# Tracked, radio-controlled lawn mower

**Who and why**
- Owners and caretakers of banks and soft lawns want to mow from firm ground, without walking behind the machine.
- The product is a small battery mower on two tracks, steered from a radio handset. The 2.4 GHz handset is a separate project.

**Volume and cost**
- 20,000 a year, at a factory cost of 450 euros or less.

**Size and carrying**
- At most 700 mm long, 530 mm wide and 330 mm high.
- At most 20 kg. One person lifts it by a handle, which must take 300 N upward.

**Mowing**
- Cut at least 220 mm wide.
- Cutting height from 25 to 60 mm, in steps of 10 mm or finer, set without tools.
- At least 0.8 m/s on the level. Climbs 20° continuously, and stays put there with the power off.
- Average pressure under the tracks at most 5 kPa.
- The front takes a rearward push of 210 N, 70 mm above the ground.

**Energy and control**
- One hour's mowing at an average of 190 W, from 25.2 V nominal, the voltage of our other tools.
- Recharges within 8 hours from an ordinary USB-C supply.
- Radio control from at least 80 m.

**Safety and weather**
- IP54.
- The blades stop when the mower is lifted or tipped, when the radio link is lost, or when a bystander presses a stop control on top. That control works wherever it is pressed.
- Fingers and feet are kept from the blades.

**Who makes it**
- A maker of garden power tools, with its own moulding shop.
- The largest press takes a part of 700 by 500 mm.
- Assembly is by hand, with screwdrivers and small bench presses.

# The design

## What the brief asks of the structure

At 20 kg the mower weighs 196 N. I size for these cases:

- **Climb at 20°:** 196 × sin 20° = 67 N, plus about 28 N of rolling drag (coefficient 0.15, assumed), makes 95 N.
- **Turn on the spot:** with friction of 0.6 (assumed) and 371 mm of track on the ground, 0.6 × 196 × 0.371 / 4 = 10.9 N m. Over tracks 0.408 m apart that adds 27 N to each.
- **Lift:** 300 N on the handle.
- **Collision:** 210 N on the front.

## Design decisions

**1. The cutter goes between the tracks.** The track loop is 553 mm long. A 264 mm blade guard ahead of it would make 817 mm, against 700 allowed. Between the tracks the mower is 634 mm long. The price is a strip 113 mm wide that stays uncut beside a wall.

**2. Ground pressure sets the track width.** 5 kPa over two 371 mm runs needs 53 mm. I take 68 mm, which gives 196 / (2 × 68 × 371) = 3.9 kPa. Natural rubber is cured round a polyester belt, which keeps the pitch.

**3. Each track has its own gearmotor at the rear.** One motor with steering clutches would save a motor but add a gearbox and two controls. The track's pitch radius is 96 mm, so the climb needs 95 / 2 × 0.096 = 4.6 N m a side, and turning on the slope 7.2 N m. The bought 60 W units give 5 N m rated and 10 N m peak. At 90 rpm they drive at 0.9 m/s. A spring-applied brake on each is meant to hold the slope without power, which takes 67 / 2 × 0.096 = 3.2 N m. They lie crosswise, with 70 mm between their tails for the cables.

**4. An outer bearing carries the drive wheel.** Track tension (two strands at 100 N, assumed), 104 N of peak pull and, at right angles to them, half the weight combine to about 320 N. This acts 51 mm from the gearbox face, a moment of 16 N m on the gearbox alone. A die-cast housing therefore puts a 6001 bearing 14 mm from the track's middle; it takes 320 × 50.8 / 36.8 = 442 N. Pressing its inner ring on would load the gearbox, so the ring slides on and is bonded.

**5. Rigid rollers and a screw tensioner serve the cost aim.** Sprung rollers and a recoil spring would ride better, but add pivots and springs on both sides. Three twin-tyred rollers a side stand on fixed axles. With half the weight on one roller, 98 N × 46 mm = 4.5 N m, which the M8 thread alone would carry at about 170 MPa at its root; the clamped 16 mm standoff shares it. A jack screw moves each idler through 16 mm. The owner has to retension by hand.

**6. Stamped side plates carry the running gear.** Moulded axle mounts would creep under constant tension. Each plate is 4.76 mm 6061-T6, and holds the rollers, idler, gearmotor and bumper. Eight screws fix it to the tub, so plate, gearmotor and tensioner are put together on the bench.

**7. A sealed hull sits under a loose-fitting skin.** Sealing the outer shell would mean sealing a hatch, a window and a curved rim. Instead a PP-GF30 tub and inner cover close on one flat joint. A 3 mm sponge cord in a 2.1 mm groove is squeezed by 30%, under fourteen screws. The ASA shell sheds rain and passes the handle's pull to the inner cover; its well has a drain. At 634 by 404 mm it fits the press in one piece. A plastic hull also lets the receiver's aerial stay inside.

**8. The whole cutter motor slides to set the height.** A deck on 60 mm swinging arms would shift 5.5 mm fore and aft over 50 mm of travel, so the motor couldn't pass through the hull in a close, sealed round guide. So the motor stands in a finned die-cast cup that slides straight up and down. A screw of 60 mm lead moves it from 20 to 70 mm in 300° of a dial, with a click every 5 mm. Such a steep screw runs back under load: about 18 N of cutter unit gives 18 × 0.06 / 2π = 0.17 N m. The ball detent holds about 0.3 N m.

**9. Three light blades pivot on a disc.** They sweep 250 mm at 3,400 rpm, 44.5 m/s at the tip. A fixed bar would hit stones with the whole rotor's inertia; a 3 g blade swings back. The motor drives the disc directly, which saves a belt. A skirt reaches 5 mm below the blades, and a comb with gaps of about 5 mm lets grass in at the front. A wall behind the cutter and the bumper both come down to 30 mm above the ground.

**10. The handle lies round the hatch.** A standing hoop would use up the height; this frame tops out at 293 mm. Its rear bar overhangs the last screws, so 300 N pulls on the rear pair with 300 × 112 / 58 = 579 N. Ribs under the PA6-GF30 frame run from the bar past those screws to the middle pair.

**11. The stop control is a hinged paddle over one switch.** A bare button is a small target. The 94 by 46 mm paddle turns on a long bar, so it doesn't cock. Its switch drops a self-holding circuit: the relay cuts all three motor bridges, and the brakes close.

**12. Energy.** Seven cells in series give 25.2 V, and three strings of 3.0 Ah cells give 9 Ah, or 227 Wh. Cheaper 2.5 Ah cells of the same 18650 size would give 189 Wh, just short of the hour at 190 W, with nothing for losses or ageing. A fourth string would add cost and a deeper bay. The charger takes 20 V from USB-C and gives 1.7 A.

## Making

- **Moulded:** shell, hatch, paddle and side covers in ASA, for sun; tub, inner cover, drum and blade guard in PP-GF30; wheels, idlers, rollers and handle in PA6-GF30; bumper in PC-ABS. Most open straight; the tub, idlers, rollers, hatch and bumper need slides. Idler and roller bearing seats are bored afterwards.
- **Die-cast A380:** motor cup and bearing housings, machined at the cup's sealing band and the housings' bores.
- **Stamped:** side plates, tension sliders and blades; the blades are hardened and ground.
- **Turned or cold-formed:** spacers, jack posts, cutter hub; axles and wheel hubs.
- **Cured:** tracks, keymat and port cap.
- **Bought:** motors, bearings, battery pack, lead screw, switches, sensors, connectors and screws.

## Assembly and service

1. Fit ground sensors and battery socket to the tub.
2. Build each side plate with gearmotor, bearing housing and tensioner. Tighten the housing before the bond cures. Screw on plates, covers and bumper.
3. Add rollers, idlers, drive wheels and tracks; tension the tracks.
4. Fit main and charger boards, then the cutter unit; plug in the looms. The cutter's cable has a loop for the height travel.
5. Close the inner cover and fit the dial.
6. Plug in the shell's two leads and screw the shell down. Add hatch, paddle and handle frame.
7. From below, fit battery and door, then hub, guard, and the disc with its blades already on.

Battery and blades come out from below without opening the hull.

## Check against the brief

The model that follows still lacks three changes asked for below: bars under the blades, a firmer detent or a lock for the dial, and a bumper further forward. They must be designed and added before its release.

- **Size:** met, 634 × 476 × 293 mm.
- **Mass:** estimated at 15 kg; to be weighed.
- **Handle, 300 N:** to be tested. The gap for the hand is 38 mm, tight for a thick glove.
- **Cut:** met, 250 mm wide, 20 to 70 mm high in steps of 5. A knock of about 50 N under the guard can turn the dial, so the detent needs a stiffer spring, or the dial a lock, before release.
- **Speed:** 0.9 m/s at rated motor speed; to be tested.
- **Climbing and holding 20°:** not shown. The climb's 4.6 N m is within a tenth of the rated 5 N m, and rests on an assumed drag. Drag has to be measured, and a stronger gearmotor chosen if it proves higher. The supplier has to confirm the brakes' 3.2 N m; grip and the brakes' hold to be tested.
- **Ground pressure:** met, 4.0 kPa at 20 kg with the idlers at their rear stops.
- **Front, 210 N:** to be tested. A tall flat wall meets the shell's lip about 9 mm before the bumper, which must come forward by at least that much.
- **One hour at 190 W:** met with a new pack, 3 × 3.0 × 25.2 = 227 Wh. That leaves 37 Wh, or 16%, for losses and ageing; a pack worn below 84% falls short of the hour. Running time to be tested.
- **25.2 V:** met.
- **Recharge:** 9 / 1.7 = 5.3 h, plus the final taper, from a 60 W supply that gives 20 V; to be tested against 8 h.
- **Radio, 80 m:** to be tested.
- **IP54:** to be tested.
- **Blade stops:** two ground sensors, a tilt sensor, the radio link and the paddle all act; stopping times, and the force needed at the paddle's front edge, to be tested.
- **Fingers and feet:** missed for fingers; feet to be tested. At the highest cut the skirt is 65 mm above the ground, so the 30 mm gaps at front and rear matter most. A flat hand fits under them, and the rear wall is only 107 mm from the blades' circle. A lower bumper would catch sooner at the foot of a bank, so the blade guard needs screwed-on bars close under the blades, running fore and aft to let the grass stand between them. Still to be worked out are gaps that stop a finger but don't clog, bars stiff enough across the 264 mm guard not to be pushed into the blades, and a detent for their weight. Steel bars 2 mm thick, 6 mm deep and 6 mm apart would add about 0.6 kg, and the dial would have to hold 24 × 0.06 / 2π = 0.23 N m of the detent's 0.3 N m. The gaps are to be proved with test fingers and a foot probe, and the cut tried in wet grass.
- **Cost:** not costed; parts, tooling and assembly are still to be priced against the 450 euros. Rigid rollers, the screw tensioner, the direct-driven cutter and largely straight-pull moulds serve it.

design.py (build123d, millimetres) builds the pieces and their assembly, and ends with product, the parts list, where each made piece names the folder of its shop programs. Its other words: bodies: what moves as one, the first standing still; joins: how the copies of a body hold; joints: a tree, each at 0 in the pose drawn; after: joints that move first; holds_by: the pair that keeps a setting, or hand, or load; loose: taken away before the rest moves; stops: copies that meet at the end of a range; couples: gears, screws, belts and cables; followers: pushed along until they touch; rolls: how it runs on the floor; springs: their two ends; cables: drawn only; order: each copy with the way it comes from, and how far; show: about six seconds of the product at work; along: threaded on before the wire is fixed; bends: pressed aside as the other moves; yearly: how many are made in a year; spec: the ratings, loads, sizes and flows of such a product; drives: what moves each axis; tools: tool points with their payload; unit: two parts of one bought reducer or screw. Part 1 of 3:

FILE: design.py
"""Tracked, radio-controlled lawn mower. The nose points to -y; the mower's left track lies on +x."""
import math

from build123d import *


# ---- mouldings and their screws
WALL, THIN, DRAFT, LAND = 3, 2.5, 1, 2.9  # LAND: the length of a press seat that has no draft
PILOT = {2.9: 2.3, 3.5: 2.8, 4.2: 3.3, 4.8: 3.8}  # holes for thread-forming screws
CLEAR = {2.9: 3.2, 3.5: 3.9, 4.2: 4.6, 4.8: 5.2, 4: 4.5, 5: 5.5, 6: 6.6}  # clearance holes
BOSS = {2.9: 6.5, 3.5: 7.5, 4.2: 8.5, 4.8: 10}  # screw bosses

# ---- tracks and wheels; a wheel's own z points outboard from the middle of the track
TRACK_X, TRACK_W, BAND, TREAD = 204, 68, 8, 8
PITCHES, TEETH = 33, 16
CARCASS_W, CARCASS_T = 60, 1.2  # the cords in the middle of the band
BAR_ROOT, BAR_TOP, STUD_L, STUD_W = 21, 17, 8, 9
LUG_ROOT, LUG_TIP, LUG_H = (16, 10), (7, 7), 10
GROOVE = 6  # half width of the way for the lugs
DRIVE_Y, DRIVE_R = 190, 92
IDLER_Y, IDLER_R = -181, 58
ROLLER_YS, ROLLER_R, ROLLER_HALF = (-94, -6, 82), 26, 18
DRIVE_Z, IDLER_Z, ROLLER_Z = (TREAD + BAND + r for r in (DRIVE_R, IDLER_R, ROLLER_R))
WHEEL_R, WHEEL_FACE, WHEEL_HUB, SPOKES, SPOKE_TURN = 86, 25, 16, 7, 90
WHEEL_WINDOW, WINDOW_FLOOR = [(14, 0, 4), (67, -26, 6), (72, 0, 60), (67, 26, 6)], 12
WHEEL_SCREW_R, WHEEL_BOSS, SHAFT_END, SHAFT_HEX, HEX_L = 68, 8, 6, 10, 14
WHEEL_INSERT, INSERT_NECK, SOCKET_AF = 19, (16, 3), SHAFT_HEX + 0.1  # the steel hub that the wheel is moulded round: across flats, its round end and its socket
SPROCKET_BORE, MUD_WINDOW, IDLER_GROOVE = 120, (75, 84, 8), 43  # dirt leaves through the pockets' floors (from r, to r, width), and has room under the lugs in the idler
SPROCKET_OUT, GUIDE_IN = 22, -16
IDLER_HALF, IDLER_RING, IDLER_RIBS, DISC_FACE = 27, 32, 8, 28
IDLER_SEATS, ROLLER_SEATS, SEAT_FLOAT = (-20, 8), (-14, 3), 0.2  # inboard faces of the bearings; the shoulder is shorter than the spacer
B6001, B608 = (12, 17.1, 28, 8), (8, 12.5, 22, 7)  # bore, inner ring, outside, width
CAP_D, CAP_SEAT, ROLLER_RIBS = 18, 16, 6
SEAT_TIGHT, CAP_TIGHT, DISC_TIGHT = 0.08, 0.4, 0.8  # on the diameter: the bearings' seats, the soft caps and the idler's dust cover

# ---- track frame; its own x, y are the mower's y, z
PLATE_OUT, PLATE_T = 158, 4.76
PLATE_IN = PLATE_OUT - PLATE_T
FRAME = [(-221, 50, 20), (-190, 23, 30), (170, 23, 40), (250, 75, 40), (250, 150, 30), (170, 187, 40), (-190, 122, 30), (-221, 98, 20)]
TONGUE = [(-252, 48, 8), (-252, 102, 8)]  # carries the bumper
PLATE_WINDOWS = [(44, 94, 76, 50), (140, 60, 50, 44), (134, 134, 40, 56)]
PLATE_SCREWS = [(-186, 108), (-140, 110), (-70, 126), (-70, 80), (100, 126), (100, 80), (234, 128), (234, 88)]
COVER_SCREWS = [(-15, 113), (-17, 87), (-122, 33), (196, 56), (170, 168)]
COVER_H, ROLLER_BOSS = 16, (36, 10)
PILLAR_D, PILLAR_L = 7.1, 18  # clinched in the side plate for the cover's screws
COVER_PANEL = [(-44, 68, 4), (26, 106, 20), (126, 143, 20), (140, 172, 4), (-44, 138, 4)]
COVER_PAD = [(-62, 88, 4), (-34, 82, 4), (-34, 134, 4), (-62, 129, 4)]
COVER_SLITS = [((28, 100), (124, 135), 4), ((-6, 100), (8, 105), 3), ((28, 116), (54, 132), 7)]
COVER_STUDS, BOSS_RIBS = [(-55, 117), (-56, 99)], 4
BUMPER_SCREWS = [(-232, 58), (-232, 84)]
SLIDER_T, SLIDER_W, SLIDE, NECK, PLAY = 2.66, 28, 8, 16, 0.2
WELD_HOLE, WELD_COLLAR = 12.5, 1.15  # the hole for a DIN 929 M10 weld nut, and the height of the collar that centres it there
POST_Y, POST_NECK, FLANGE_Y, JACK_OFF, FLANGE_H = -140, 12, -105, 15, 25
GEAR_D, GEAR_BORE, GEAR_PILOT, PILOT_L, GEAR_PCD, GEARMOTOR_L = 52, 52.4, 25, 8, 42, 118
HOUSING_D, HOUSING_FLANGE, HOUSING_L, HOUSING_SEAT, HOUSING_TIGHT = 33, 5, 36.5, 28, 0.02  # carries the drive shaft's outer bearing, close to the middle of the track
HOUSING_BORE, HOUSING_PILOT = GEAR_PILOT + 0.04, 10
SHAFT_PLAY, SHAFT_LEAD = 0.025, (0.3, 1)  # the gearmotor's shaft is ground to 12 f7, so that the 6001 bearing slides on; depth and length of its lead-in

# ---- tub and inner cover
TUB = [(88, -262, 20), (140, -216, 20), (140, 280, 18)]
RIM_Z, FLOOR_Z, BAY_Z, BAY_Y, SKIRT_Y = 145, 100, 70, 156, -88
FLANGE_W, FLANGE_T, CORD, GROOVE_W, GROOVE_H = 6, 5, 3, 4, 2.1
LID_SCREWS = [(147.5, y) for y in (-204, -115, 15, 140, 262)] + [(66, -271.5), (60, 289.5)]
NOSE_SCREW, MOUNTS, MOUNT_PAD = (28, -273), [(36, -84), (51, 140)], 2
COVER_NOSE, COVER_KNEE, COVER_TOP = 158, -95, 222
CONSOLE_Y, CONSOLE, CONSOLE_Z = 8, (104, 160, 12), 244
BATTERY_Y, BATTERY, DOOR_Z, PAD_T = -209, (134, 68, 58), 69, 3
BATTERY_BOX, DOOR_SCREWS, GASKET_T, GASKET_SET = (141, 74, 5), [(81, -234), (81, -184)], 3, 2
INLET_X, INLET, INLET_EARS = -52, (8.2, 16, 16), [(0, -12.5), (0, 12.5)]  # XT60I panel socket that the pack plugs into
CLIP_X, CLIP_YS, CLIP_Z, CLIP_ARM, LEAD_D = -94, (-125, -30), 113, 9, 6  # the pack's lead on the floor
SENSORS = [(0, 250, BAY_Z), (106, -198, FLOOR_Z)]  # lift sensors behind the drive axle and ahead of the idlers
GUARD_Y, GUARD_Z, GUARD_W, GUARD_RIBS = 214, 30, 264, (-126, -42, 42, 126)  # shuts the tunnel between the tracks behind the cutter
VENT_AT, RECEIVER_AT, RECEIVER_EARS = (90, 230), (98, 95, 209), [(0, -25), (0, 25)]
SHELL_SOCKETS, SHELL_SOCKET_D = [(-92, -20), (-45, 215)], 8  # in the inner cover, for the leads of display and stop switch

# ---- cutter; its own z = 0 is the blades' underside
CUTTER_Y, CUT_HEIGHT, CUT_TRAVEL = -18, 45, 25
BLADE, BLADE_T, BLADE_EYE, PIVOT_R, BLADES = (35, 18), 0.61, 8, 98, 3
DISC_R, DISC_UNDER, HUB_Z, HUB_PCD = 106, 1, 8, 32
CUP_R, CUP_FLOOR, CUP_TOP, MOTOR_PCD, SHIELD_PCD, SHIELD_R = 43, 26, 128, 38, 68, 132
CUTTER_MOTOR, MOTOR_Z, MOTOR_SEAL = (57, 70), 29.5, 47
FINS, FIN_R, FIN_Z = (21, 37, 53, 69), (25, 41), 12  # the cooling fins' angles in each quarter of the cup's floor
SHIELD_RIM, SHIELD_LOW, SHIELD_EYE = 10, -5, 47.5  # the skirt reaches below the blades and their screws; the disc draws air in at the eye
COMB_TEETH, COMB_STEP, COMB_R = 23, 3.4, 141  # grass enters at the front, through gaps of 5
DRUM_Z, DRUM_TOP, DRUM_FLANGE, DRUM_PCD, GUIDE_PLAY, COLLAR_D = 112, 141, 3.5, 122, 0.15, 95
CUP_GLAND, EAR_T = (2.1, 4), 6  # depth and height of the sponge cord's gland; the cup's ear for the nut
LEAD, LEAD_SCREW_D, LEAD_OFF, JOURNALS, LEAD_FLAT = 60, 11, 58, (8, 10), 3.5  # the lead screw stands behind the cup
LEAD_NUT, NUT_FLANGE, NUT_SCREWS = (20, 22), (42, 20, 5), [(-15, 0), (15, 0)]
DIAL_R, DIAL_H, DIAL_GRIP, DIAL_GAP, DIAL_GLAND, CLICKS, CLICK_R, CLICK_D, BALL_D = 26, 18, 19, 0.5, 2.6, 12, 22, 4.2, 6  # one click is 5 of height
DETENT_WIRE, DETENT_OUTER, DETENT_COILS, DETENT_FREE, DETENT_FITTED = 0.8, 5.8, 8, 17, 13

# ---- boards; each socket is its kind and its place on the board
BOARD_T, BOARD_CORNER, MAIN, MAIN_AT = 1.6, 3, (260, 100), (0, 102, 113)
MAIN_HOLES = [(x, y) for x in (-124, -36, 36, 124) for y in (-44, 44)]
CHARGER, CHARGER_AT, CHARGER_HOLES = (100, 64), (0, -130, 113), [(x, y) for x in (-44, 44) for y in (-26, 26)]
PANEL, PANEL_AT, PANEL_HOLES = (88, 84), (0, -22, 232), [(x, y) for x in (-38, 38) for y in (-36, 0, 36)] + [(0, -36), (0, 14)]
KEYS, KEY_D, SWITCH_H = [(x, y) for y in (-22, 0) for x in (-22, 0, 22)], 11, 4.3  # the first is START
KEYMAT = (64, 41, 5, 0, -11)  # width, depth, corner and centre
USB_AT, KEY_SWITCH_AT, CATCH_AT, CATCH_Z, MAGNET = (20, 28), (-31, 68), (0, -62), 258, (6, 3)
GLUE_PLAY, SEAL_T, SEAL_SET = 0.15, 1.5, 1.2  # round glued seats; a sealing washer, free and tightened
SOCKETS = {"Power": (16, 8.2, 12), "Drive": (22.2, 9.6, 12.8), "Cutter": (26.4, 9.6, 12.8), "Signal": (12.4, 5.8, 7), "Keypad": (22.4, 5.8, 7), "Charge": (7.9, 7, 9.4), "Pair": (7.4, 5.8, 7),
           "Stop": (9.9, 5.8, 7), "Display": (14.9, 5.8, 7)}  # XT60, Mini-Fit Jr, JST XH and VH
MAIN_SOCKETS = {"battery": ("Power", -110, -37), "key": ("Pair", -104, -15), "left": ("Drive", 73, 42), "right": ("Drive", -73, 42), "cutter": ("Cutter", 0, 42), "charge": ("Charge", -104, -24),
                "keypad": ("Keypad", 16, -44), "display": ("Display", -14, -44), "stop": ("Stop", 54, -44), "rear lift": ("Signal", 73, -44), "radio": ("Signal", 92, -44), "front lift": ("Signal", 110, -44)}
CHARGER_SOCKETS = {"inlet": ("Charge", -42, 4), "outlet": ("Charge", 40, 4), "thermistor": ("Pair", -26, -25)}
PANEL_SOCKETS = {"keypad": ("Keypad", -18, 20), "charge": ("Charge", -18, 33)}  # under the board
LEGS = {"Power": (4.5, 2, 7.2, 1, 0), "Drive": (1.4, 5, 4.2, 2, 5.5), "Cutter": (1.4, 6, 4.2, 2, 5.5), "Charge": (1.7, 2, 3.96, 1, 0), "Fuse": (1.78, 2, 9.92, 2, 3.4)}  # hole, columns, pitch, rows, pitch
FUSE_AT, USB_H, USB_HOLE = (-88, -37), 8.5, (13, 7.5, 3)
RELAY_AT, RELAY, RELAY_LEGS = (-56, -28), (31.8, 27.4, 20), [(-5.06, -8.9, 1.6), (-7.6, 8.9, 1.6), (7.6, -5.1, 1.1), (7.6, 5.1, 1.1)]  # T90 power relay

# ---- the body: each row is a station from the nose round the left side to the tail, each column a crease
SHELL = [  # rim, ledge, fender, foot of the spine, edge of the spine, deck, seam
    [(22, -336, 103), (22, -326, 124), (22, -324, 133), (22, -318, 140), (22, -304, 177), (18, -293, 184), (14, -284, 189)],
    [(42, -334, 103), (40, -325, 124), (40, -323, 133), (38, -318, 140), (38, -304, 177), (33, -293, 184), (30, -284, 189)],
    [(74, -326, 103), (70, -316, 125), (68, -314, 134), (66, -309, 143), (59, -298, 177), (50, -289, 185), (44, -281, 190)],
    [(98, -317, 104), (93, -307, 127), (92, -305, 137), (85, -299, 149), (73, -291, 180), (60, -282, 187), (51, -276, 192)],
    [(120, -307, 106), (114, -297, 129), (107, -292, 155), (97, -281, 162), (82, -272, 189), (68, -266, 194), (56, -261, 197)],
    [(142, -296, 109), (134, -286, 132), (124, -278, 162), (108, -260, 172), (88, -252, 197), (74, -248, 201), (62, -244, 203)],
    [(172, -279, 114), (162, -270, 136), (151, -259, 168), (117, -239, 183), (94, -233, 203), (80, -229, 207), (68, -226, 209)],
    [(196, -265, 118), (184, -256, 141), (171, -244, 178), (123, -221, 190), (99, -216, 209), (85, -212, 213), (73, -210, 214)],
    [(202, -256, 121), (191, -247, 146), (179, -233, 186), (128, -207, 195), (102, -203, 213), (89, -200, 217), (77, -198, 218)],
    [(202, -232, 140), (192, -230, 168), (181, -216, 195), (133, -191, 201), (107, -187, 218), (93, -185, 222), (81, -184, 223)],
    [(202, -208, 164), (192, -207, 187), (180, -192, 206), (140, -171, 208), (113, -168, 224), (99, -167, 227), (86, -166, 228)],
    [(202, -170, 175), (191, -168, 197), (176, -154, 220), (147, -142, 217), (122, -141, 232), (106, -142, 234), (92, -142, 234)],
    [(202, -124, 186), (188, -120, 205), (175, -116, 221), (154, -110, 223), (132, -108, 238), (114, -114, 240), (98, -116, 240)],
    [(202, -94, 190), (184, -84, 211), (175, -80, 221), (159, -76, 226), (141, -72, 243), (120, -84, 246), (104, -90, 245)],
    [(202, -76, 193), (182, -66, 214), (176, -64, 222), (162, -63, 227), (146, -55, 245), (123, -66, 250), (107, -72, 249)],
    [(202, -62, 195), (181, -58, 215), (178, -57, 224), (175, -53, 236), (150, -44, 251), (123, -50, 256), (109, -55, 252)],
    [(202, -42, 198), (181, -40, 218), (179, -40, 228), (177, -38, 239), (153, -26, 256), (122, -30, 261), (110, -34, 256)],
    [(202, 10, 205), (183, 10, 225), (181, 10, 235), (179, 10, 246), (157, 12, 264), (121, 8, 268), (111, 4, 262)],
    [(202, 74, 214), (186, 74, 234), (184, 74, 245), (182, 74, 256), (162, 74, 275), (121, 65, 277), (112, 60, 269)],
    [(202, 138, 225), (188, 137, 245), (186, 135, 255), (184, 133, 266), (164, 130, 284), (121, 115, 283), (112, 110, 275)],
    [(202, 190, 237), (187, 182, 254), (184, 179, 262), (180, 175, 271), (162, 160, 287), (121, 148, 286), (111, 140, 278)],
    [(202, 222, 243), (175, 203, 259), (171, 199, 266), (166, 194, 275), (148, 180, 290), (118, 168, 287), (108, 160, 279)],
    [(194, 238, 245), (152, 220, 265), (145, 213, 271), (139, 206, 279), (128, 194, 290), (107, 184, 286), (99, 174, 280)],
    [(160, 268, 248), (130, 246, 266), (123, 238, 272), (117, 230, 278), (108, 218, 287), (90, 192, 285), (84, 178, 280)],
    [(120, 292, 242), (98, 270, 260), (93, 262, 269), (88, 252, 278), (80, 238, 289), (68, 194, 284), (64, 178, 280)],
    [(56, 298, 238), (54, 278, 254), (54, 269, 264), (54, 260, 273), (54, 247, 281), (52, 194, 281), (50, 178, 280)],
    [(30, 298, 238), (30, 278, 254), (30, 269, 264), (30, 260, 273), (30, 247, 280), (30, 194, 280), (30, 178, 280)]]
SHELL_BLENDS, RIM_BAND, SEAM_DEPTH = (3, 3, 7, 5, 7, 4, 0, 0, 0), (2, 11), 4
WELL = [(x, -98, 240) for x in range(2, 42, 4)] + [(46, -97, 240), (52, -93, 241), (57, -86, 242), (60, -76, 244), (62, -64, 246), (63, -50, 249), (64, -32, 252), (64, 4, 258),
        (64, 60, 265), (64, 110, 271), (64, 138, 274), (64, 154, 275), (62, 163, 275), (54, 166, 275), (44, 166, 275), (34, 166, 275), (20, 166, 275)]
WELL_Z, DRAIN_Y, DRAIN_D = 232, -84, 10  # the drain is drilled where the sprue stood
DECK_PAD, DECK_PAD_Z = (28, 10, 3, 74, 186), (280.7, 286.5)  # beside the stop paddle: width, depth, corner and centre; its foot in the wall, and its top
BADGE, BADGE_AT, BADGE_LEAN = (58, 25, 1.5), (0, -311.1, 158.5), math.degrees(math.atan2(37, 14))
PANEL_SIDE, PANEL_BACK = 13, [(102, -96, 244), (93, -99, 244), (54, -134, 240), (46, -137, 240), (20, -137, 240)]
PANEL_CROWN = [(12, -277, 197), (26, -277, 197), (36, -275, 197), (41, -270, 199), (42, -258, 205), (44, -243, 212), (45, -227, 218), (46, -212, 223), (47, -200, 227), (48, -188, 231),
               (49, -175, 235), (53, -164, 238), (59, -152, 241), (70, -134, 244), (68, -132, 244), (50, -143, 243), (41, -143, 243), (18, -143, 243)]
WINDOW_AT, WINDOW_LEAN = (0, -195, 230), 15
WINDOW_SEAT = [(8, -32), (16, -32), (22, -32), (25, -30), (26, -25), (26, -19), (27, -12), (27, -6), (28, 0), (28, 6), (29, 12), (30, 19), (30, 26), (30, 31), (28, 33), (24, 33), (18, 33), (10, 33)]
BEZEL, BEZEL_T, BEZEL_W, PANE_T, DISPLAY = [(21, -30, 4), (28, 31, 4)], 3.5, 7, 1.5, (30, 38, 4)
PANEL_SCREWS = [(34, -226, 204), (44, -160, 227)]
HANDLE = [  # rim, top of the outer wall, crown, inner edge, foot of the inner wall
    [(24, -135, 240), (24, -134, 246), (23, -128, 250), (20, -113, 252), (20, -112, 244)],
    [(45, -135, 240), (44, -134, 246), (43, -128, 250), (38, -113, 252), (38, -112, 244)],
    [(53, -132, 240), (52, -131, 246), (49, -126, 250), (44, -111, 252), (43, -110, 244)],
    [(96, -95, 243), (95, -94, 249), (88, -92, 253), (56, -100, 253), (55, -99, 245)],
    [(104, -87, 244), (103, -86, 250), (94, -83, 255), (60, -92, 255), (59, -91, 246)],
    [(106, -72, 248), (105, -71, 253), (96, -68, 259), (62, -74, 258), (61, -74, 249)],
    [(109, -34, 255), (108, -34, 260), (98, -34, 266), (66, -34, 266), (65, -34, 257)],
    [(110, 4, 261), (109, 4, 266), (99, 4, 272), (68, 4, 272), (67, 4, 263)],
    [(111, 60, 268), (110, 60, 274), (99, 60, 280), (68, 60, 280), (67, 60, 271)],
    [(111, 76, 270), (110, 76, 276), (99, 77, 282), (68, 80, 282), (67, 80, 273)],
    [(111, 84, 271), (110, 84, 280), (99, 86, 288), (68, 90, 288), (67, 90, 275)],
    [(111, 110, 274), (110, 110, 283), (99, 110, 291), (68, 114, 291), (67, 114, 277)],
    [(110, 140, 277), (109, 140, 285), (98, 138, 293), (68, 136, 293), (67, 136, 279)],
    [(107, 160, 278), (106, 159, 286), (96, 154, 293), (68, 144, 293), (67, 143, 280)],
    [(98, 173, 279), (97, 172, 286), (89, 165, 293), (65, 147, 293), (64, 146, 280)],
    [(84, 177, 279), (83, 176, 286), (78, 168, 293), (56, 147, 293), (56, 146, 280)],
    [(40, 177, 279), (40, 176, 286), (38, 168, 293), (30, 147, 293), (30, 146, 280)]]
HANDLE_SCREWS = [(76, -76, 248), (82, 46, 266), (84, 104, 274)]  # x, y and the height of the seat
HANDLE_RIB, HANDLE_RIB_X = 1.9, 84  # ribs under the frame run along the bar, and from it to the screws
BOSS_WEB = (65, 104, 1.8)  # ties the boss of each rear screw to the well's wall: from x, to x, thickness
GRIP, GRIP_AT, GRIP_SCREW = (116, 15, 8), (0, 157, 280), 44
HATCH = [(20, -110, 259), (37, -110, 259), (43, -108, 259), (53, -98, 261), (57, -91, 262), (59, -74, 266), (63, -34, 273), (65, 4, 279), (65, 60, 286), (65, 92, 288), (62, 106, 288), (48, 108, 289), (24, 108, 289)]
HATCH_TOP = [(12, -64), (20, -64), (25, -63), (29, -60), (32, -54), (34, -44), (36, -20), (37, 8), (37, 52), (37, 80), (35, 93), (28, 95), (14, 95)]
HATCH_CROWN, HATCH_SLOPE, HATCH_SKIRT, HATCH_DIMPLE = 280.5, 0.13, 10, (0, 76, 50, 28)
HATCH_LABEL, LABEL_DEPTH = (52, 76, 5, 0, -62), 0.5  # the recess for the warning label
HINGE_Y, HINGE_Z, HINGE_X, HINGE_W, HATCH_OPEN = 94, 282, 59, 8, 105  # open, it stands upright ahead of the handle
TAIL_X, TAIL = 56.5, (28, -14)  # the corner of the hatch's two tails from the hinge; they meet stops in the well
PIN_D, PIN_L, PIN_BORE = 3, 14, 2.92  # knurled, in blind holes
PADDLE, PADDLE_Y, PADDLE_Z, PADDLE_H = (94, 46, 6), 208, 285, 6
STOP_SEAT, STOP_TRAVEL, STOP_D, PLUNGER_D = 268, 3, 16, 10
PADDLE_HINGE_Y, PADDLE_BAR, PADDLE_ARM_X, SADDLE_X, PADDLE_REST, STOP_ANGLE = 169.8, 3.5, 40, 33, (30, 214), 3.5  # the paddle hinges under the handle
PADDLE_KEEL = 2.75  # under each arm; it runs out along the paddle's rib
SADDLE, SADDLE_HORN = (2.8, 7.2), 4.5  # the front cheek stands above the bar, and holds it while the loaded handle bows up
BUMPER = [(0, -345, 300), (118, -303, 80), (162, -277, 22), (162, -150, 22)]
BUMPER_Z, BUMPER_TOP, BUMPER_BACK, BUMPER_R, BUMPER_LIP = 30, 110, -224, 18, 46
BUMPER_FACE = PLATE_OUT + THIN  # under the nuts
RIBS, RIB_STEP, RIB_TOP, RIB_CENTRE, BUMPER_BAND = 10, 4.3, 88, -27, (91, 0.6)


# ---- sketches and features that many pieces use
def both(points):
    """The points of the left side and their mirror images."""
    return [(s * p[0], *p[1:]) for p in points for s in (1, -1)]


def whole(half):
    """An outline from its left half."""
    return [*half, *((-x, y, r) for x, y, r in reversed(half) if x)]


def oblong(w, h, r, x=0, y=0):
    return [(x + w / 2, y - h / 2, r), (x + w / 2, y + h / 2, r), (x - w / 2, y + h / 2, r), (x - w / 2, y - h / 2, r)]


def polar(r, angle):
    return r * math.cos(math.radians(angle)), r * math.sin(math.radians(angle))


def circle_of(pcd, count, first=0):
    return [polar(pcd / 2, first + 360 * k / count) for k in range(count)]


def outline(corners, z=0, inset=0):
    """A face through corners (x, y, radius), counter-clockwise, with its sides moved in by inset."""
    points, turns = [Vector(x, y, z) for x, y, _ in corners], []
    for k, (p, (_, _, r)) in enumerate(zip(points, corners)):
        a, b = (p - points[k - 1]).normalized(), (points[(k + 1) % len(points)] - p).normalized()
        p, left = p + Vector(0, 0, 1).cross(a + b) * (inset / (1 + a.dot(b))), math.copysign(1, a.cross(b).Z)
        r, half = r and max(r - left * inset, 0.3), math.radians(a.get_angle(b)) / 2
        turns.append((p - a * r * math.tan(half), p + (b - a).normalized() * r * (1 / math.cos(half) - 1), p + b * r * math.tan(half), r))
    edges = []
    for k, (start, middle, end, r) in enumerate(turns):
        edges += [Edge.make_line(turns[k - 1][2], start)] + ([Edge.make_three_point_arc(start, middle, end)] if r else [])
    return Face(Wire(edges))


def drafted(corners, root, tip, draft=DRAFT, inset=0):
    """A prism that has the outline at root, and narrows toward tip."""
    lean = abs(tip - root) * math.tan(math.radians(draft))
    return Solid.make_loft([outline(corners, root, inset).outer_wire(), outline(corners, tip, inset + lean).outer_wire()], ruled=True)


def profile(points):
    """A half section (r, z) to revolve."""
    return Face(Wire.make_polygon([(r, 0, z) for r, z in points]))


def post(root, tip, d, draft=0.6):
    """A boss or core pin along z that is d across at its tip."""
    lean = abs(tip - root) * math.tan(math.radians(draft))
    return Solid.revolve(profile([(0, root), (d / 2 + lean, root), (d / 2, tip), (0, tip)]), 360, Axis.Z)


def rod(start, end, d):
    return post(start, end, d, 0)


def hole(mouth, end, d, draft=0, lead=0.4):
    """A hole with a lead-in at its mouth."""
    way, lean = math.copysign(1, end - mouth), abs(end - mouth) * math.tan(math.radians(draft))
    return Solid.revolve(profile([(0, mouth - way), (d / 2 + lead, mouth - way), (d / 2 + lead, mouth), (d / 2, mouth + way * lead), (d / 2 - lean, end), (0, end)]), 360, Axis.Z)


def rib(r0, r1, root, tip, t=2):
    """A radial rib on +x."""
    return drafted(oblong(r1 - r0, t, 0, (r0 + r1) / 2), root, tip, 0.6)


def hexagon(af):
    return [(*polar(af / math.sqrt(3), 60 * k), 0) for k in range(6)]


def slot(a, b, w):
    """The corners of a slot with round ends from a to b."""
    way = (Vector(b) - Vector(a)).normalized() * (w / 2)
    side = Vector(-way.Y, way.X)
    return [(p.X, p.Y, w / 2 - 0.2) for p in (Vector(a) - way - side, Vector(b) + way - side, Vector(b) + way + side, Vector(a) - way + side)]


# ---- sculpted skins: creases run from the nose round to the tail, and the skin is lofted from crease to crease
def creases(table):
    return [[Vector(p) for p in column] for column in zip(*table)]


def heading(crease, k):
    return (crease[k + 1] - crease[k - 1]).normalized() if 0 < k < len(crease) - 1 else Vector(-1 if k else 1, 0, 0)


def moved_in(crease, by, rise=0):
    return [p + Vector(0, 0, 1).cross(heading(crease, k)).normalized() * by + Vector(0, 0, rise) for k, p in enumerate(crease)]


def under(lines, wall, top=None):
    """The creases of the inner face; top is the normal of the flat that closes the last one."""
    normals = [[(heading(a, k) + heading(b, k)).cross(b[k] - a[k]).normalized() for k in range(len(a))] for a, b in zip(lines, lines[1:])]
    normals = [normals[0], *normals, [Vector(top).normalized()] * len(lines[0]) if top else normals[-1]]
    return [[p - (m + n) * (wall / (1 + m.dot(n))) for p, m, n in zip(*row)] for row in zip(lines, normals, normals[1:])]


def curve(crease):
    points = [Vector(0, crease[0].Y, crease[0].Z), *crease, Vector(0, crease[-1].Y, crease[-1].Z)]
    return Edge.make_bspline(points, [0, 0, *range(len(crease) + 1), len(crease), len(crease)], 2)


def skin(lines, blends, ring=False):
    """The solid inside the creases, each rounded by its blend. The first and the last close flat, or on each other in a ring."""
    faces, first = [], curve(lines[0])
    last = first
    for before, here, after, blend in zip(lines, lines[1:], [*lines[2:], None], [*blends, 0]):
        curves = [curve(here)]
        if blend:
            reach = [min(blend, 0.45 * (a - p).length, 0.45 * (b - p).length) for a, p, b in zip(before, here, after)]
            start, end = ([p + (q - p).normalized() * t for p, q, t in zip(here, other, reach)] for other in (before, after))
            curves = [curve(start), curve([(a + b + p * 2) / 4 for a, p, b in zip(start, here, end)]), curve(end)]
            faces += Shell.make_loft([Wire([c]) for c in curves]).faces()
        faces.append(Face.make_surface_from_curves(last, curves[0]))
        last = curves[-1]
    faces += [Face.make_surface_from_curves(last, first)] if ring else []
    faces += [f.mirror(Plane.YZ) for f in faces]
    faces += [] if ring else [Face(Wire([e, e.mirror(Plane.YZ)])) for e in (first, last)]
    return Solid(Shell(faces)).fix()


def hollow(lines, blends, wall, top=None):
    """A moulding of even wall under the creases."""
    return skin([*under(lines, wall, top)[::-1], *lines], [*blends[::-1], 0, 0, *blends], ring=not top)


# ---- the body
WINDOW = Plane(WINDOW_AT, (1, 0, 0), (0, *polar(1, 90 + WINDOW_LEAN)))
LEAD_PLANE = Plane((*WINDOW_AT[:2], 209.8), z_dir=(0, -0.296, 1))  # in the middle of the shell's wall under the window
HATCH_NORMAL = (0, -HATCH_SLOPE, 1)


def shell_lines():
    rim, *rest = creases(SHELL)
    well = [Vector(p) for p in WELL]
    return [rim, moved_in(rim, *RIM_BAND), *rest, moved_in(rest[-1], 0.6, -SEAM_DEPTH), well, [Vector(p.X, p.Y, WELL_Z) for p in moved_in(well, 2.5)]]


def make_shell():
    with BuildPart() as p:
        add(hollow(shell_lines(), SHELL_BLENDS, WALL, (0, 0, 1)))
        (w, h, r, x, y), (foot, top) = DECK_PAD, DECK_PAD_Z
        for side in (1, -1):
            pad = oblong(w, h, r, side * x, y)
            add(drafted(pad, top, foot - 4, -4).split(Plane((side * x, y, foot), z_dir=(-side * 0.06, -0.25, 1))))
            add(drafted(pad, foot - 4, top - WALL, 2, THIN), mode=Mode.SUBTRACT)
        with Locations(*both(HANDLE_SCREWS)):
            add(post(0, -16.5, BOSS[4.2], 1.2))
        (x0, x1, t), (_, y, z) = BOSS_WEB, HANDLE_SCREWS[-1]
        web = drafted(oblong(x1 - x0, t, 0, (x0 + x1) / 2, y), z - 5, z - 22, 0.55).split(Plane((x0, y, z - 21), z_dir=(-1, 0, 3)))
        add([web, web.mirror(Plane.YZ)])
        with Locations(*both(PANEL_SCREWS)):
            add(post(-9, 0, 13, 2))
        with Locations(*both([NOSE_SCREW])):
            add(post(188, RIM_Z, BOSS[4.2], 1))
        with Locations(*both(MOUNTS)):
            add(post(WELL_Z - 1, WELL_Z + MOUNT_PAD, 18, 20))
        with Locations((0, PADDLE_Y)):  # the stop switch's well
            add(post(278.5, STOP_SEAT - WALL, 34, 2))
        rest = PADDLE_Z - (PADDLE_REST[1] + 1 - PADDLE_HINGE_Y) * math.tan(math.radians(STOP_ANGLE))
        add([drafted(oblong(6, 2, 0, x, y), 279, rest) for x, y in both([PADDLE_REST])])  # the pressed paddle lands on these
        for x, y in both([(SADDLE_X, PADDLE_HINGE_Y)]):
            horn = PADDLE_Z + SADDLE_HORN
            slot = drafted(oblong(5, PADDLE_BAR + 0.3, 0, x, y), PADDLE_Z - PADDLE_BAR / 2, horn, -1)
            step = drafted(oblong(5, SADDLE[1], 0, x, y + SADDLE[1] / 2), PADDLE_Z - 0.5, horn)
            add(drafted(oblong(*SADDLE, 0, x, y), 274, horn, 0.6) - slot - step)
        stop_y, stop_z = Vector(TAIL).rotate(Axis.Z, -HATCH_OPEN).X + HINGE_Y, HINGE_Z - 20
        for side in (1, -1):  # the hatch's stops, tied to the well's wall
            add([drafted(oblong(2.8, 24, 0, side * TAIL_X, stop_y - 11.7), WELL_Z - 1, stop_z, 0.55), drafted(oblong(8, 2.4, 0, side * (TAIL_X + 3.6), stop_y - 4), WELL_Z - 1, stop_z - 4, 0.55)])
        add([drafted(oblong(8, PIN_D, 0.5, x, y), HINGE_Z - 14.5, HINGE_Z - PIN_D / 2 - 0.1) for x, y in both([(HINGE_X + PIN_L - 1, HINGE_Y)])])  # saddles for the hatch's pins
        with Locations(*both(HANDLE_SCREWS)):
            add([post(8, 0, BOSS[4.2] + 1.2, 2), hole(0, -14.5, PILOT[4.2])], mode=Mode.SUBTRACT)
        with Locations(*both(PANEL_SCREWS)):
            add([post(-12, -WALL, 8, 2), rod(-4, 1, CLEAR[3.5])], mode=Mode.SUBTRACT)
        with Locations(*both([NOSE_SCREW])):
            add([hole(RIM_Z, RIM_Z + 15, PILOT[4.2]), post(195, RIM_Z + 14, 4.4, 1)], mode=Mode.SUBTRACT)
        with Locations((0, PADDLE_Y)):
            add([post(290, STOP_SEAT, 28.5, 2), rod(STOP_SEAT - 5, STOP_SEAT + 1, STOP_D + 0.3)], mode=Mode.SUBTRACT)
        with Locations((0, DRAIN_Y)):
            add(rod(WELL_Z - 5, WELL_Z + 1, DRAIN_D), mode=Mode.SUBTRACT)
        with Locations(*both(MOUNTS)):
            add(rod(WELL_Z - 5, WELL_Z + MOUNT_PAD, CLEAR[4.8]), mode=Mode.SUBTRACT)
        with Locations(LEAD_PLANE.origin):  # the display's lead
            add(post(15, -10, 16, 1), mode=Mode.SUBTRACT)
        add(drafted(oblong(*CONSOLE, 0, CONSOLE_Y), WELL_Z + 1, WELL_Z - 5, 2, -1), mode=Mode.SUBTRACT)
    return p.part


def panel_lines():
    rim = [*moved_in(creases(SHELL)[-1], 1.3, -1)[:PANEL_SIDE], *(Vector(p) - (0, 0, 1) for p in PANEL_BACK)]
    return [rim, moved_in(rim, 0.6, 4.5), [Vector(p) for p in PANEL_CROWN], [WINDOW.from_local_coords(p) for p in WINDOW_SEAT]]


PANEL_BLENDS = (1.5, 3)


def make_nose_panel():
    with BuildPart() as p:
        add(hollow(panel_lines(), PANEL_BLENDS, THIN, WINDOW.z_dir))
        for at, high in zip(both(PANEL_SCREWS), (14, 14, 11.3, 11.3)):
            with Locations(at):
                add(post(high + 2, 0, BOSS[3.5], 1.2).split(Plane((0, 0, high), z_dir=(0, -1, 3)), Keep.BOTTOM))
                add(hole(0, 10.5, PILOT[3.5]), mode=Mode.SUBTRACT)
        add(drafted(oblong(DISPLAY[0] + 2, DISPLAY[1] + 3, 2, *WINDOW_AT[:2]), 240, 218), mode=Mode.SUBTRACT)
    return p.part


PANE = whole([(17.9, -26.7, 1), (24.3, 27.7, 1)])


def make_bezel():
    with BuildPart() as p:
        add(drafted(whole(BEZEL), 0, BEZEL_T, 20))
        add(drafted(whole(BEZEL), BEZEL_T, 0, 12, BEZEL_W - 1), mode=Mode.SUBTRACT)
        add(drafted(whole(BEZEL), 0, PANE_T, inset=3), mode=Mode.SUBTRACT)  # rebate for the pane
    return p.part


def make_pane():
    with BuildPart() as p:
        extrude(outline(PANE), PANE_T)
    return p.part


def make_badge():
    with BuildPart() as p:
        add(drafted(oblong(*BADGE[:2], 5), 0, BADGE[2], 15))
    return p.part


HANDLE_BLENDS = (2, 2, 2)


def paddle_notches():
    """Where the stop paddle's arms pass the handle frame's rear wall; their roofs are its upper stop."""
    return [drafted(oblong(6, 7, 0, x, PADDLE_HINGE_Y + 4.4), PADDLE_Z - 8, PADDLE_Z + PADDLE_BAR / 2 + 0.03, 2) for x in (PADDLE_ARM_X, -PADDLE_ARM_X)]


def make_handle_frame():
    lines, first, (_, bar_y, bar_z) = creases(HANDLE), HANDLE_SCREWS[1][1], GRIP_AT
    channel = skin(under(lines, THIN / 2), HANDLE_BLENDS, ring=True)
    ribs = [drafted(oblong(HANDLE_RIB, bar_y - first, 0, x, (first + bar_y) / 2), 293, 265, 0.55) for x in (HANDLE_RIB_X, -HANDLE_RIB_X)]
    ribs.append(drafted(oblong(2 * (HANDLE_RIB_X + HANDLE_RIB), HANDLE_RIB, 0, 0, bar_y), 293, bar_z, 0.55))
    with BuildPart() as p:
        add(hollow(lines, HANDLE_BLENDS, THIN))
        add([web & channel for web in ribs])
        for (x, y, z), high in zip(both(HANDLE_SCREWS), (8.5, 8.5, 10.5, 10.5, 14.5, 14.5)):
            with Locations((x, y, z)):
                add([post(high, 1.2, 13, 2), rod(1.2, 0, BOSS[4.2])])
                add([post(20, WALL, 8.4), rod(-1, 4, CLEAR[4.2])], mode=Mode.SUBTRACT)
        with Locations(*both([(GRIP_SCREW, *GRIP_AT[1:])])):
            add(post(11.5, 0, BOSS[2.9]))
            add(hole(0, 9.5, PILOT[2.9]), mode=Mode.SUBTRACT)
        add([drafted(oblong(6, 2, 0, x, PADDLE_HINGE_Y), PADDLE_Z + 5, PADDLE_Z + PADDLE_BAR / 2 + 0.15) for x in (SADDLE_X, -SADDLE_X)])  # keep the paddle's bar in its saddles
        add(paddle_notches(), mode=Mode.SUBTRACT)
        r = PIN_D / 2 + 0.1
        fork = [(HINGE_Y - r - 0.3, HINGE_Z - 10, 0), (HINGE_Y + r + 0.3, HINGE_Z - 10, 0), (HINGE_Y + r, HINGE_Z + r, r - 0.1), (HINGE_Y - r, HINGE_Z + r, r - 0.1)]
        extrude(Plane.YZ * outline(fork), HINGE_X + PIN_L + 1, both=True, mode=Mode.SUBTRACT)
    return p.part


def make_grip():
    with BuildPart() as p:
        plan = oblong(*GRIP[:2], 5)
        add(drafted(plan, 0, -GRIP[2], 3))
        fillet(p.edges().group_by(Axis.Z)[0], 4)
        add(drafted(plan, 0, 2 - GRIP[2], 3, 2), mode=Mode.SUBTRACT)
        with Locations(*both([(GRIP_SCREW, 0)])):
            add(post(1 - GRIP[2], 0, 11.4))
            add([post(-GRIP[2], -2, 6), rod(-3, 0, CLEAR[2.9])], mode=Mode.SUBTRACT)
    return p.part


def hatch_lines():
    edge = [Vector(p) for p in HATCH]
    top = [Vector(x, y, HATCH_CROWN + HATCH_SLOPE * y) for x, y in HATCH_TOP]
    return [moved_in(edge, 0, -HATCH_SKIRT), moved_in(edge, 1.2), top]


HATCH_BLENDS = (3,)


def make_hatch():
    lid = hollow(hatch_lines(), HATCH_BLENDS, THIN, HATCH_NORMAL)
    with BuildPart() as p:
        add(lid)
        add(drafted(oblong(*HATCH_LABEL), HATCH_CROWN, WELL_Z + 20, 2) - Pos(0, 0, -LABEL_DEPTH) * lid, mode=Mode.SUBTRACT)
        x, y, w, h = HATCH_DIMPLE
        with Locations(Plane((x, y, HATCH_CROWN + HATCH_SLOPE * y), (1, 0, 0), HATCH_NORMAL)):
            add(drafted(oblong(w, h, 5), 0.5, -0.8, 50), mode=Mode.SUBTRACT)
        with Locations(CATCH_AT):
            add(post(HATCH_CROWN + HATCH_SLOPE * CATCH_AT[1] - 1.8, CATCH_Z, 9.5))
            add([rod(CATCH_Z, CATCH_Z + MAGNET[1], MAGNET[0] + GLUE_PLAY), post(CATCH_Z, CATCH_Z + 12, 4.4)], mode=Mode.SUBTRACT)
        for side in (1, -1):  # knuckles
            add([drafted(oblong(6.5, HINGE_W - 1, 0, side * (HINGE_X + 1), HINGE_Y), HINGE_Z + 5, HINGE_Z - 3), drafted(oblong(3.4, HINGE_W - 1, 0, side * (HINGE_X + 6.2), HINGE_Y), HINGE_Z - 3.5, HINGE_Z + 3)])
            tail = drafted(oblong(3.3, TAIL[0] + 8.2, 0, side * TAIL_X, HINGE_Y + TAIL[0] / 2 - 3.9), HINGE_Z + 5.3, HINGE_Z + TAIL[1], 0.6)
            add(tail - Solid.extrude(Plane.YZ.offset(-70) * outline([(105, 280.5, 0), (130, 280.5, 0), (130, 290, 0), (103, 290, 0)]), (140, 0, 0)))
        with Locations(*sideways([(HINGE_Y, HINGE_Z)])):
            add(rod(HINGE_X, HINGE_X + PIN_L, PIN_BORE), mode=Mode.SUBTRACT)
    return p.part


def make_stop_paddle():
    with BuildPart() as p:
        plan, pocket = oblong(*PADDLE), oblong(PADDLE[0] - 30, PADDLE[1], 4, 0, -16)
        add([drafted(plan, 0, 1.2), drafted(plan, 1.2, PADDLE_H, 14, 0.02)])
        add(drafted(pocket, PADDLE_H, THIN, 20), mode=Mode.SUBTRACT)
        w, h = PADDLE[0] / 2 - THIN, PADDLE[1] / 2 - THIN
        add(drafted(whole([(w - 10, h - 10.5, 0), (w - 10, -h, 0), (w, -h, 3), (w, h, 3)]), 0, PADDLE_H - THIN, 12), mode=Mode.SUBTRACT)
        hinge_y, r = PADDLE_HINGE_Y - PADDLE_Y, PADDLE_BAR / 2
        for x in (PADDLE_ARM_X, -PADDLE_ARM_X):  # two arms carry the hinge bar, so that it can't cock wherever it is struck
            arm, rib = oblong(4.4, 17, 0, x, hinge_y + 8.5), oblong(2.4, 20, 0, x, -11.5)
            add([drafted(arm, 0, r), drafted(arm, 0, -PADDLE_KEEL), drafted(rib, PADDLE_H - 2, 0)])
            add(Solid.make_loft([outline(oblong(w, h, 0, x, hinge_y + y), z).outer_wire() for w, h, y, z in ((2.2, 14, 23, 0), (2.1, 2, 17, -PADDLE_KEEL))], ruled=True))
        with Locations(Plane((0, hinge_y, 0), z_dir=(1, 0, 0))):
            Cylinder(r, 2 * PADDLE_ARM_X + 4)
    return p.part


def bumper_body(depth):
    """The bumper's outer form, so much further in."""
    body = drafted(whole(BUMPER), BUMPER_TOP + depth, BUMPER_Z + depth, inset=depth)
    return body.fillet(BUMPER_R - depth, body.edges().group_by(Axis.Z)[0])


def bumper_form(depth):
    """The same with its grooves; the outermost two are wider and deeper."""
    form = bumper_body(depth)
    for places, wide, deep in ((range(1, RIBS), 7, 5), ((0, RIBS), 11, 10)):
        blade = drafted(oblong(wide + 2 * depth, 80, 0, 0, -280), BUMPER_Z - 1, RIB_TOP + depth, inset=-0.6)
        blades = [Pos(0, RIB_CENTRE) * Rot(0, 0, (k - RIBS / 2) * RIB_STEP) * blade for k in places]
        form -= Part(blades) - bumper_body(depth + deep)
    return form


def behind_bumper():
    return drafted(oblong(400, 200, 0, 0, BUMPER_BACK + 100), BUMPER_TOP + 1, BUMPER_Z - 1)


def make_bumper():
    with BuildPart() as p:
        add([bumper_form(0), drafted(whole(BUMPER), BUMPER_TOP, BUMPER_BAND[0], inset=-BUMPER_BAND[1])])
        add(bumper_form(THIN), mode=Mode.SUBTRACT)
        add(drafted(whole(BUMPER), BUMPER_Z + 20, BUMPER_Z - 1, inset=BUMPER_LIP), mode=Mode.SUBTRACT)
        add(behind_bumper(), mode=Mode.SUBTRACT)
        add([drafted(oblong(2.4, 14, 0, x, y), BUMPER_Z + 16.5, BUMPER_SCREWS[1][1] + 8, 0.55) for x, y in both([(PLATE_OUT + 1.2, BUMPER_SCREWS[0][0])])])  # pads that lie on the side plates
        with Locations(*sideways(BUMPER_SCREWS)):
            add([rod(PLATE_IN, BUMPER_FACE, CLEAR[5]), rod(BUMPER_FACE, BUMPER_FACE + 3, 12)], mode=Mode.SUBTRACT)
    return p.part


# ---- tracks and wheels
SLOPE = 2 * math.degrees(math.atan2(DRIVE_R - IDLER_R, DRIVE_Y - IDLER_Y))  # of the upper run


def loop(out):
    """The face that lies so far outside the two wheels."""
    rear, front = ([Vector(y, z) + Vector(polar(r + out, a)) for a in angles] for y, z, r, angles in (
        (DRIVE_Y, DRIVE_Z, DRIVE_R, (-90, 0, 90 + SLOPE)), (IDLER_Y, IDLER_Z, IDLER_R, (90 + SLOPE, 180, 270))))
    return Face(Wire([Edge.make_three_point_arc(*rear), Edge.make_line(rear[2], front[0]), Edge.make_three_point_arc(*front), Edge.make_line(front[2], rear[0])]))


def pitch_places(shift):
    """A place at each pitch, counted from the hindmost point: x outward from the middle of the band, y along it."""
    run, r1, r2 = DRIVE_Y - IDLER_Y, IDLER_R + BAND / 2, DRIVE_R + BAND / 2
    rear, front = r2 * math.radians(180 + SLOPE), r1 * math.radians(180 - SLOPE)
    total, places = rear + front + 2 * run, []
    for k in range(PITCHES):
        s = ((k + shift) * total / PITCHES + r2 * math.pi / 2) % total
        if s < rear + run:
            centre, r, angle, on = (DRIVE_Y, DRIVE_Z), r2, math.degrees(min(s, rear) / r2) - 90, max(s - rear, 0)
        else:
            s -= rear + run
            centre, r, angle, on = (IDLER_Y, IDLER_Z), r1, math.degrees(min(s, front) / r1) + 90 + SLOPE, max(s - front, 0)
        places.append(Pos(*centre) * Rot(0, 0, angle) * Pos(r, on))
    return places


def make_carcass():
    with BuildPart() as p:
        extrude(loop((BAND + CARCASS_T) / 2), CARCASS_W / 2, both=True)
        extrude(loop((BAND - CARCASS_T) / 2), CARCASS_W / 2, both=True, mode=Mode.SUBTRACT)
    return p.part

def make_track():
    half, top = TRACK_W / 2, BAND / 2 + TREAD
    bar = [(0, -BAR_ROOT / 2 - 1, 0), (top - 0.5, -BAR_TOP / 2, 0), (top, 0, 0), (top - 0.5, BAR_TOP / 2, 0), (0, BAR_ROOT / 2 + 1, 0)]
    stud = [(0, -STUD_L / 2 - 1, 0), (top - 0.1, -STUD_L / 2, 1.5), (top - 0.1, STUD_L / 2, 1.5), (0, STUD_L / 2 + 1, 0)]
    lug = Solid.make_loft([(Plane.YZ * outline(oblong(*size, 0), z)).outer_wire() for size, z in ((LUG_ROOT, 1 - BAND / 2), (LUG_TIP, -BAND / 2 - LUG_H))], ruled=True)
    carcass = make_carcass()
    with BuildPart() as p:
        extrude(loop(BAND), half, both=True)
        extrude(loop(0), half, both=True, mode=Mode.SUBTRACT)
        chamfer(p.edges().filter_by(Plane.XY), 1)
        with Locations(*pitch_places(0)):
            add([Solid.extrude(outline(bar), (0, 0, half - 1.5)), lug])
        with Locations(*pitch_places(0.5)):
            add([Solid.extrude(outline(bar), (0, 0, 1.5 - half)), Solid.extrude(outline(stud, -1), (0, 0, STUD_W))])
        add(carcass, mode=Mode.SUBTRACT)
        with Locations(*pitch_places(0.25)[::3]):  # the mould's pins hold the carcass by its edges
            add([post(side * half, side * CARCASS_W / 2, CARCASS_T, 2) for side in (1, -1)], mode=Mode.SUBTRACT)
    return p.part


def insert_blank():
    (d, long), low = INSERT_NECK, SHAFT_END - HEX_L
    return Solid.extrude(outline(hexagon(WHEEL_INSERT), low + long), (0, 0, HEX_L + WALL - long)) + rod(low, low + long, d)


def make_wheel_insert():
    """Takes the drive shaft's hexagon over its whole length; the wheel screw clamps its floor."""
    with BuildPart() as p:
        add(insert_blank())
        extrude(outline(hexagon(SOCKET_AF), SHAFT_END), -HEX_L, mode=Mode.SUBTRACT)
        Hole(CLEAR[6] / 2)
    return p.part


def make_drive_wheel():
    turn, recess = SPOKE_TURN + 180 / SPOKES, SHAFT_END + WALL
    face = [(0, WHEEL_HUB), (18, WHEEL_HUB), (20, WHEEL_HUB - 2), (22, WHEEL_HUB - 2), (24, WHEEL_HUB), (73, WHEEL_FACE - 3), (75, WHEEL_FACE), (82, WHEEL_FACE), (WHEEL_R - 0.3, WHEEL_FACE - 3), (WHEEL_R, 10)]
    back = [(WHEEL_R - WALL, 10), (WHEEL_R - 3.3, WHEEL_FACE - 4.5), (81, WHEEL_FACE - WALL), (76.5, WHEEL_FACE - WALL), (74.5, WHEEL_FACE - 6), (25, WHEEL_HUB - WALL), (23, WHEEL_HUB - 5), (19, WHEEL_HUB - 5), (17, WHEEL_HUB - WALL), (0, WHEEL_HUB - WALL)]
    below = Solid.revolve(profile([(0, 0), (74, 0), (74, WHEEL_FACE - 5), (21, WHEEL_HUB - 3.5), (0, WHEEL_HUB - 2)]), 360, Axis.Z)
    with BuildPart() as p:
        revolve(profile(face + back), Axis.Z)
        with PolarLocations(0, SPOKES, turn):
            add(drafted(WHEEL_WINDOW, WHEEL_FACE, WINDOW_FLOOR - THIN, 10, -THIN) & below)
        add([post(WHEEL_HUB - 1, SHAFT_END, CAP_SEAT + 5), drafted([(x, y, 3) for x, y, _ in hexagon(WHEEL_INSERT + 6.5)], WHEEL_HUB - 2.5, SHAFT_END - HEX_L + 1)])
        with PolarLocations(0, SPOKES, SPOKE_TURN):
            add(rib(11, 30, WHEEL_HUB - 2.5, -4, 2.2))
        with PolarLocations(WHEEL_SCREW_R, SPOKES, SPOKE_TURN):
            add(post(WHEEL_FACE - 4.5, WALL - GROOVE, WHEEL_BOSS))
            add(hole(WALL - GROOVE, WHEEL_FACE - 7, PILOT[4.2] + 0.2, 0.7), mode=Mode.SUBTRACT)
        with PolarLocations(0, SPOKES, turn):
            add([drafted(WHEEL_WINDOW, WHEEL_FACE, WINDOW_FLOOR, 10), drafted(oblong(9, 16, 3, 52), WINDOW_FLOOR + 1, 6, 3)], mode=Mode.SUBTRACT)
        add([hole(WHEEL_HUB, WHEEL_HUB - LAND, CAP_SEAT), post(WHEEL_HUB - LAND, recess, CAP_SEAT - 0.3, 2)], mode=Mode.SUBTRACT)
        add(insert_blank(), mode=Mode.SUBTRACT)
    return p.part


def toothed(inset):
    """The sprocket's outline through its pockets."""
    tip, root, corners = DRIVE_R - 0.6 - inset, DRIVE_R - LUG_H - 1 - inset, []
    for k in range(TEETH):
        mid = k * 360 / TEETH
        wide, narrow = math.degrees((8.4 + inset) / tip), math.degrees((4.2 + inset * 0.7) / root)
        corners += [(*polar(r, mid + a), 0) for r, a in ((tip, -wide), (root, -narrow), (root, narrow), (tip, wide), (tip, 180 / TEETH))]
    return corners


def mud_windows():
    inner, outer, wide = MUD_WINDOW
    return [Rot(0, 0, 360 * k / TEETH) * drafted(oblong(outer - inner, wide, 0, (inner + outer) / 2), -GROOVE - 1, GROOVE, 3) for k in range(TEETH)]


def make_sprocket():
    with BuildPart() as p:
        add([post(SPROCKET_OUT, GROOVE, 2 * DRIVE_R - 0.34), drafted(toothed(0), GROOVE, -GROOVE)])
        add([post(SPROCKET_OUT, GROOVE + WALL, 2 * (DRIVE_R - WALL)), drafted(toothed(THIN), GROOVE + WALL, WALL - GROOVE), post(0, -GROOVE, SPROCKET_BORE), *mud_windows()], mode=Mode.SUBTRACT)
        with PolarLocations(WHEEL_SCREW_R, SPOKES, SPOKE_TURN):  # sockets that centre it on the wheel's bosses
            add(post(-GROOVE + 1, 0, WHEEL_BOSS + 3.6))
            add([hole(0, WALL - GROOVE, WHEEL_BOSS + 0.4), rod(-GROOVE, 0, CLEAR[4.2])], mode=Mode.SUBTRACT)
    return p.part


def make_guide_ring():
    r = SPROCKET_BORE / 2 - 0.35  # a spigot in the sprocket's bore
    with BuildPart() as p:
        revolve(profile([(r - 2.3, -3.2), (r - 0.4, -3.2), (r, -3.7), (r, -GROOVE), (DRIVE_R - 1.5, -GROOVE), (DRIVE_R - 0.15, -GROOVE - 1.5), (DRIVE_R, GUIDE_IN), (DRIVE_R - 2.8, GUIDE_IN), (DRIVE_R - WALL, -GROOVE - WALL), (r - 2.4, -GROOVE - WALL)]), Axis.Z)
        with PolarLocations(WHEEL_SCREW_R, SPOKES, SPOKE_TURN):
            add(rod(GUIDE_IN, 0, CLEAR[4.2]), mode=Mode.SUBTRACT)
    return p.part


def hub_ends(seats, bearing):
    return seats[0] - 1, seats[1] + bearing[3] + 1


def bearing_bore(seats, bearing, ends):
    """Two seats with a shoulder between them, and a lead-in at each end."""
    r, step = (bearing[2] - SEAT_TIGHT) / 2, bearing[2] / 2 - 0.9
    return profile([(0, ends[0] - 1), (r + 0.5, ends[0] - 1), (r + 0.5, ends[0]), (r, ends[0] + 0.8), (r, seats[0] + bearing[3]), (step + 0.15, seats[0] + bearing[3]), (step, 0),
                    (step + 0.15, seats[1] - SEAT_FLOAT), (r, seats[1] - SEAT_FLOAT), (r, ends[1] - 0.8), (r + 0.5, ends[1]), (r + 0.5, ends[1] + 1), (0, ends[1] + 1)])


def make_idler():
    floor, hub, ends = IDLER_GROOVE, B6001[2] / 2 + 2.8, hub_ends(IDLER_SEATS, B6001)
    side = [(floor, 0), (floor, GROOVE - 1), (IDLER_R - 1, GROOVE), (IDLER_R, GROOVE + 1), (IDLER_R, IDLER_HALF - 1), (IDLER_R - 1, IDLER_HALF), (IDLER_R - 3.2, IDLER_HALF),
            (IDLER_R - 3.5, GROOVE + WALL), (floor - 2.8, GROOVE + 2), (floor - WALL, WALL / 2), (0, WALL / 2), (0, 0)]
    with BuildPart() as p:
        revolve(profile(side), Axis.Z)
        with PolarLocations(0, IDLER_RIBS):
            add([rib(IDLER_RING + 1, IDLER_R - 2, GROOVE + 1, IDLER_HALF - 5, 2.4), rib(hub - 1, floor - 1, 0, GROOVE + 1.5, 2.6)])
        mirror(about=Plane.XY)
        revolve(profile([(IDLER_RING - 0.3, 0), (IDLER_RING + 3.8, 0), (IDLER_RING + 3.4, DISC_FACE), (IDLER_RING + 2.6, DISC_FACE + 0.8), (IDLER_RING + 0.6, DISC_FACE + 0.8), (IDLER_RING, DISC_FACE - 1.2), (IDLER_RING, DISC_FACE - 1.2 - LAND)]), Axis.Z)
        with PolarLocations(0, IDLER_RIBS):
            add(rib(IDLER_RING - 3, IDLER_RING + 1, 1, DISC_FACE - 7, 2.2))
        add([post(0, end, 2 * hub) for end in ends])
        revolve(bearing_bore(IDLER_SEATS, B6001, ends), Axis.Z, mode=Mode.SUBTRACT)
    return p.part


def make_idler_disc():
    r, seat = IDLER_RING + DISC_TIGHT / 2, CAP_SEAT / 2
    with BuildPart() as p:
        revolve(profile([(seat + 0.1, -5), (seat, -0.4 - LAND), (seat, -0.4), (seat + 0.4, 0), (21, 0), (22, -0.5), (r - 0.6, -0.5), (r, -1.2), (r, -1.2 - LAND), (r - 0.9, -7), (r - 2.6, -7), (r - 2.8, -2.5), (seat + 2, -2.2), (seat + 1.8, -5)]), Axis.Z)
    return p.part


def make_hub_cap():
    r = (CAP_SEAT + CAP_TIGHT) / 2
    with BuildPart() as p:
        revolve(profile([(0, 2.4), (CAP_D / 2 - 0.1, 2.4), (CAP_D / 2, 0), (r, 0), (r, -LAND), (r - 0.6, -4), (r - 1.5, -4), (r - 1.6, 0.6), (0, 0.6)]), Axis.Z)
        fillet(p.edges().group_by(Axis.Z)[-1], 1.8)
    return p.part


def make_roller():
    hub, ends = B608[2] / 2 + 3.2, hub_ends(ROLLER_SEATS, B608)
    side = [(hub, 0), (hub, GROOVE - 1), (ROLLER_R - 1, GROOVE), (ROLLER_R, GROOVE + 1), (ROLLER_R, ROLLER_HALF - 1.5), (ROLLER_R - 1.5, ROLLER_HALF), (ROLLER_R - 3.3, ROLLER_HALF), (ROLLER_R - 3.5, GROOVE + THIN), (0, GROOVE + 1.5), (0, 0)]
    with BuildPart() as p:
        revolve(profile(side), Axis.Z)
        with PolarLocations(0, ROLLER_RIBS):
            add(rib(hub - 2, ROLLER_R - 2, GROOVE + 1, ends[1] - 0.5))
        mirror(about=Plane.XY)
        add([post(math.copysign(GROOVE, end), end, 2 * hub - 0.6) for end in ends])
        revolve(bearing_bore(ROLLER_SEATS, B608, ends), Axis.Z, mode=Mode.SUBTRACT)
    return p.part


def make_roller_cap():
    r = (PINS["Roller axle"][0][0] - CAP_TIGHT) / 2
    with BuildPart() as p:
        revolve(profile([(0, 7.5), (6.8, 7.5), (7.4, 6.9), (7.5, 1), (6.3, 1), (r, 6 - LAND), (r, 6), (0, 6)]), Axis.Z)
    return p.part
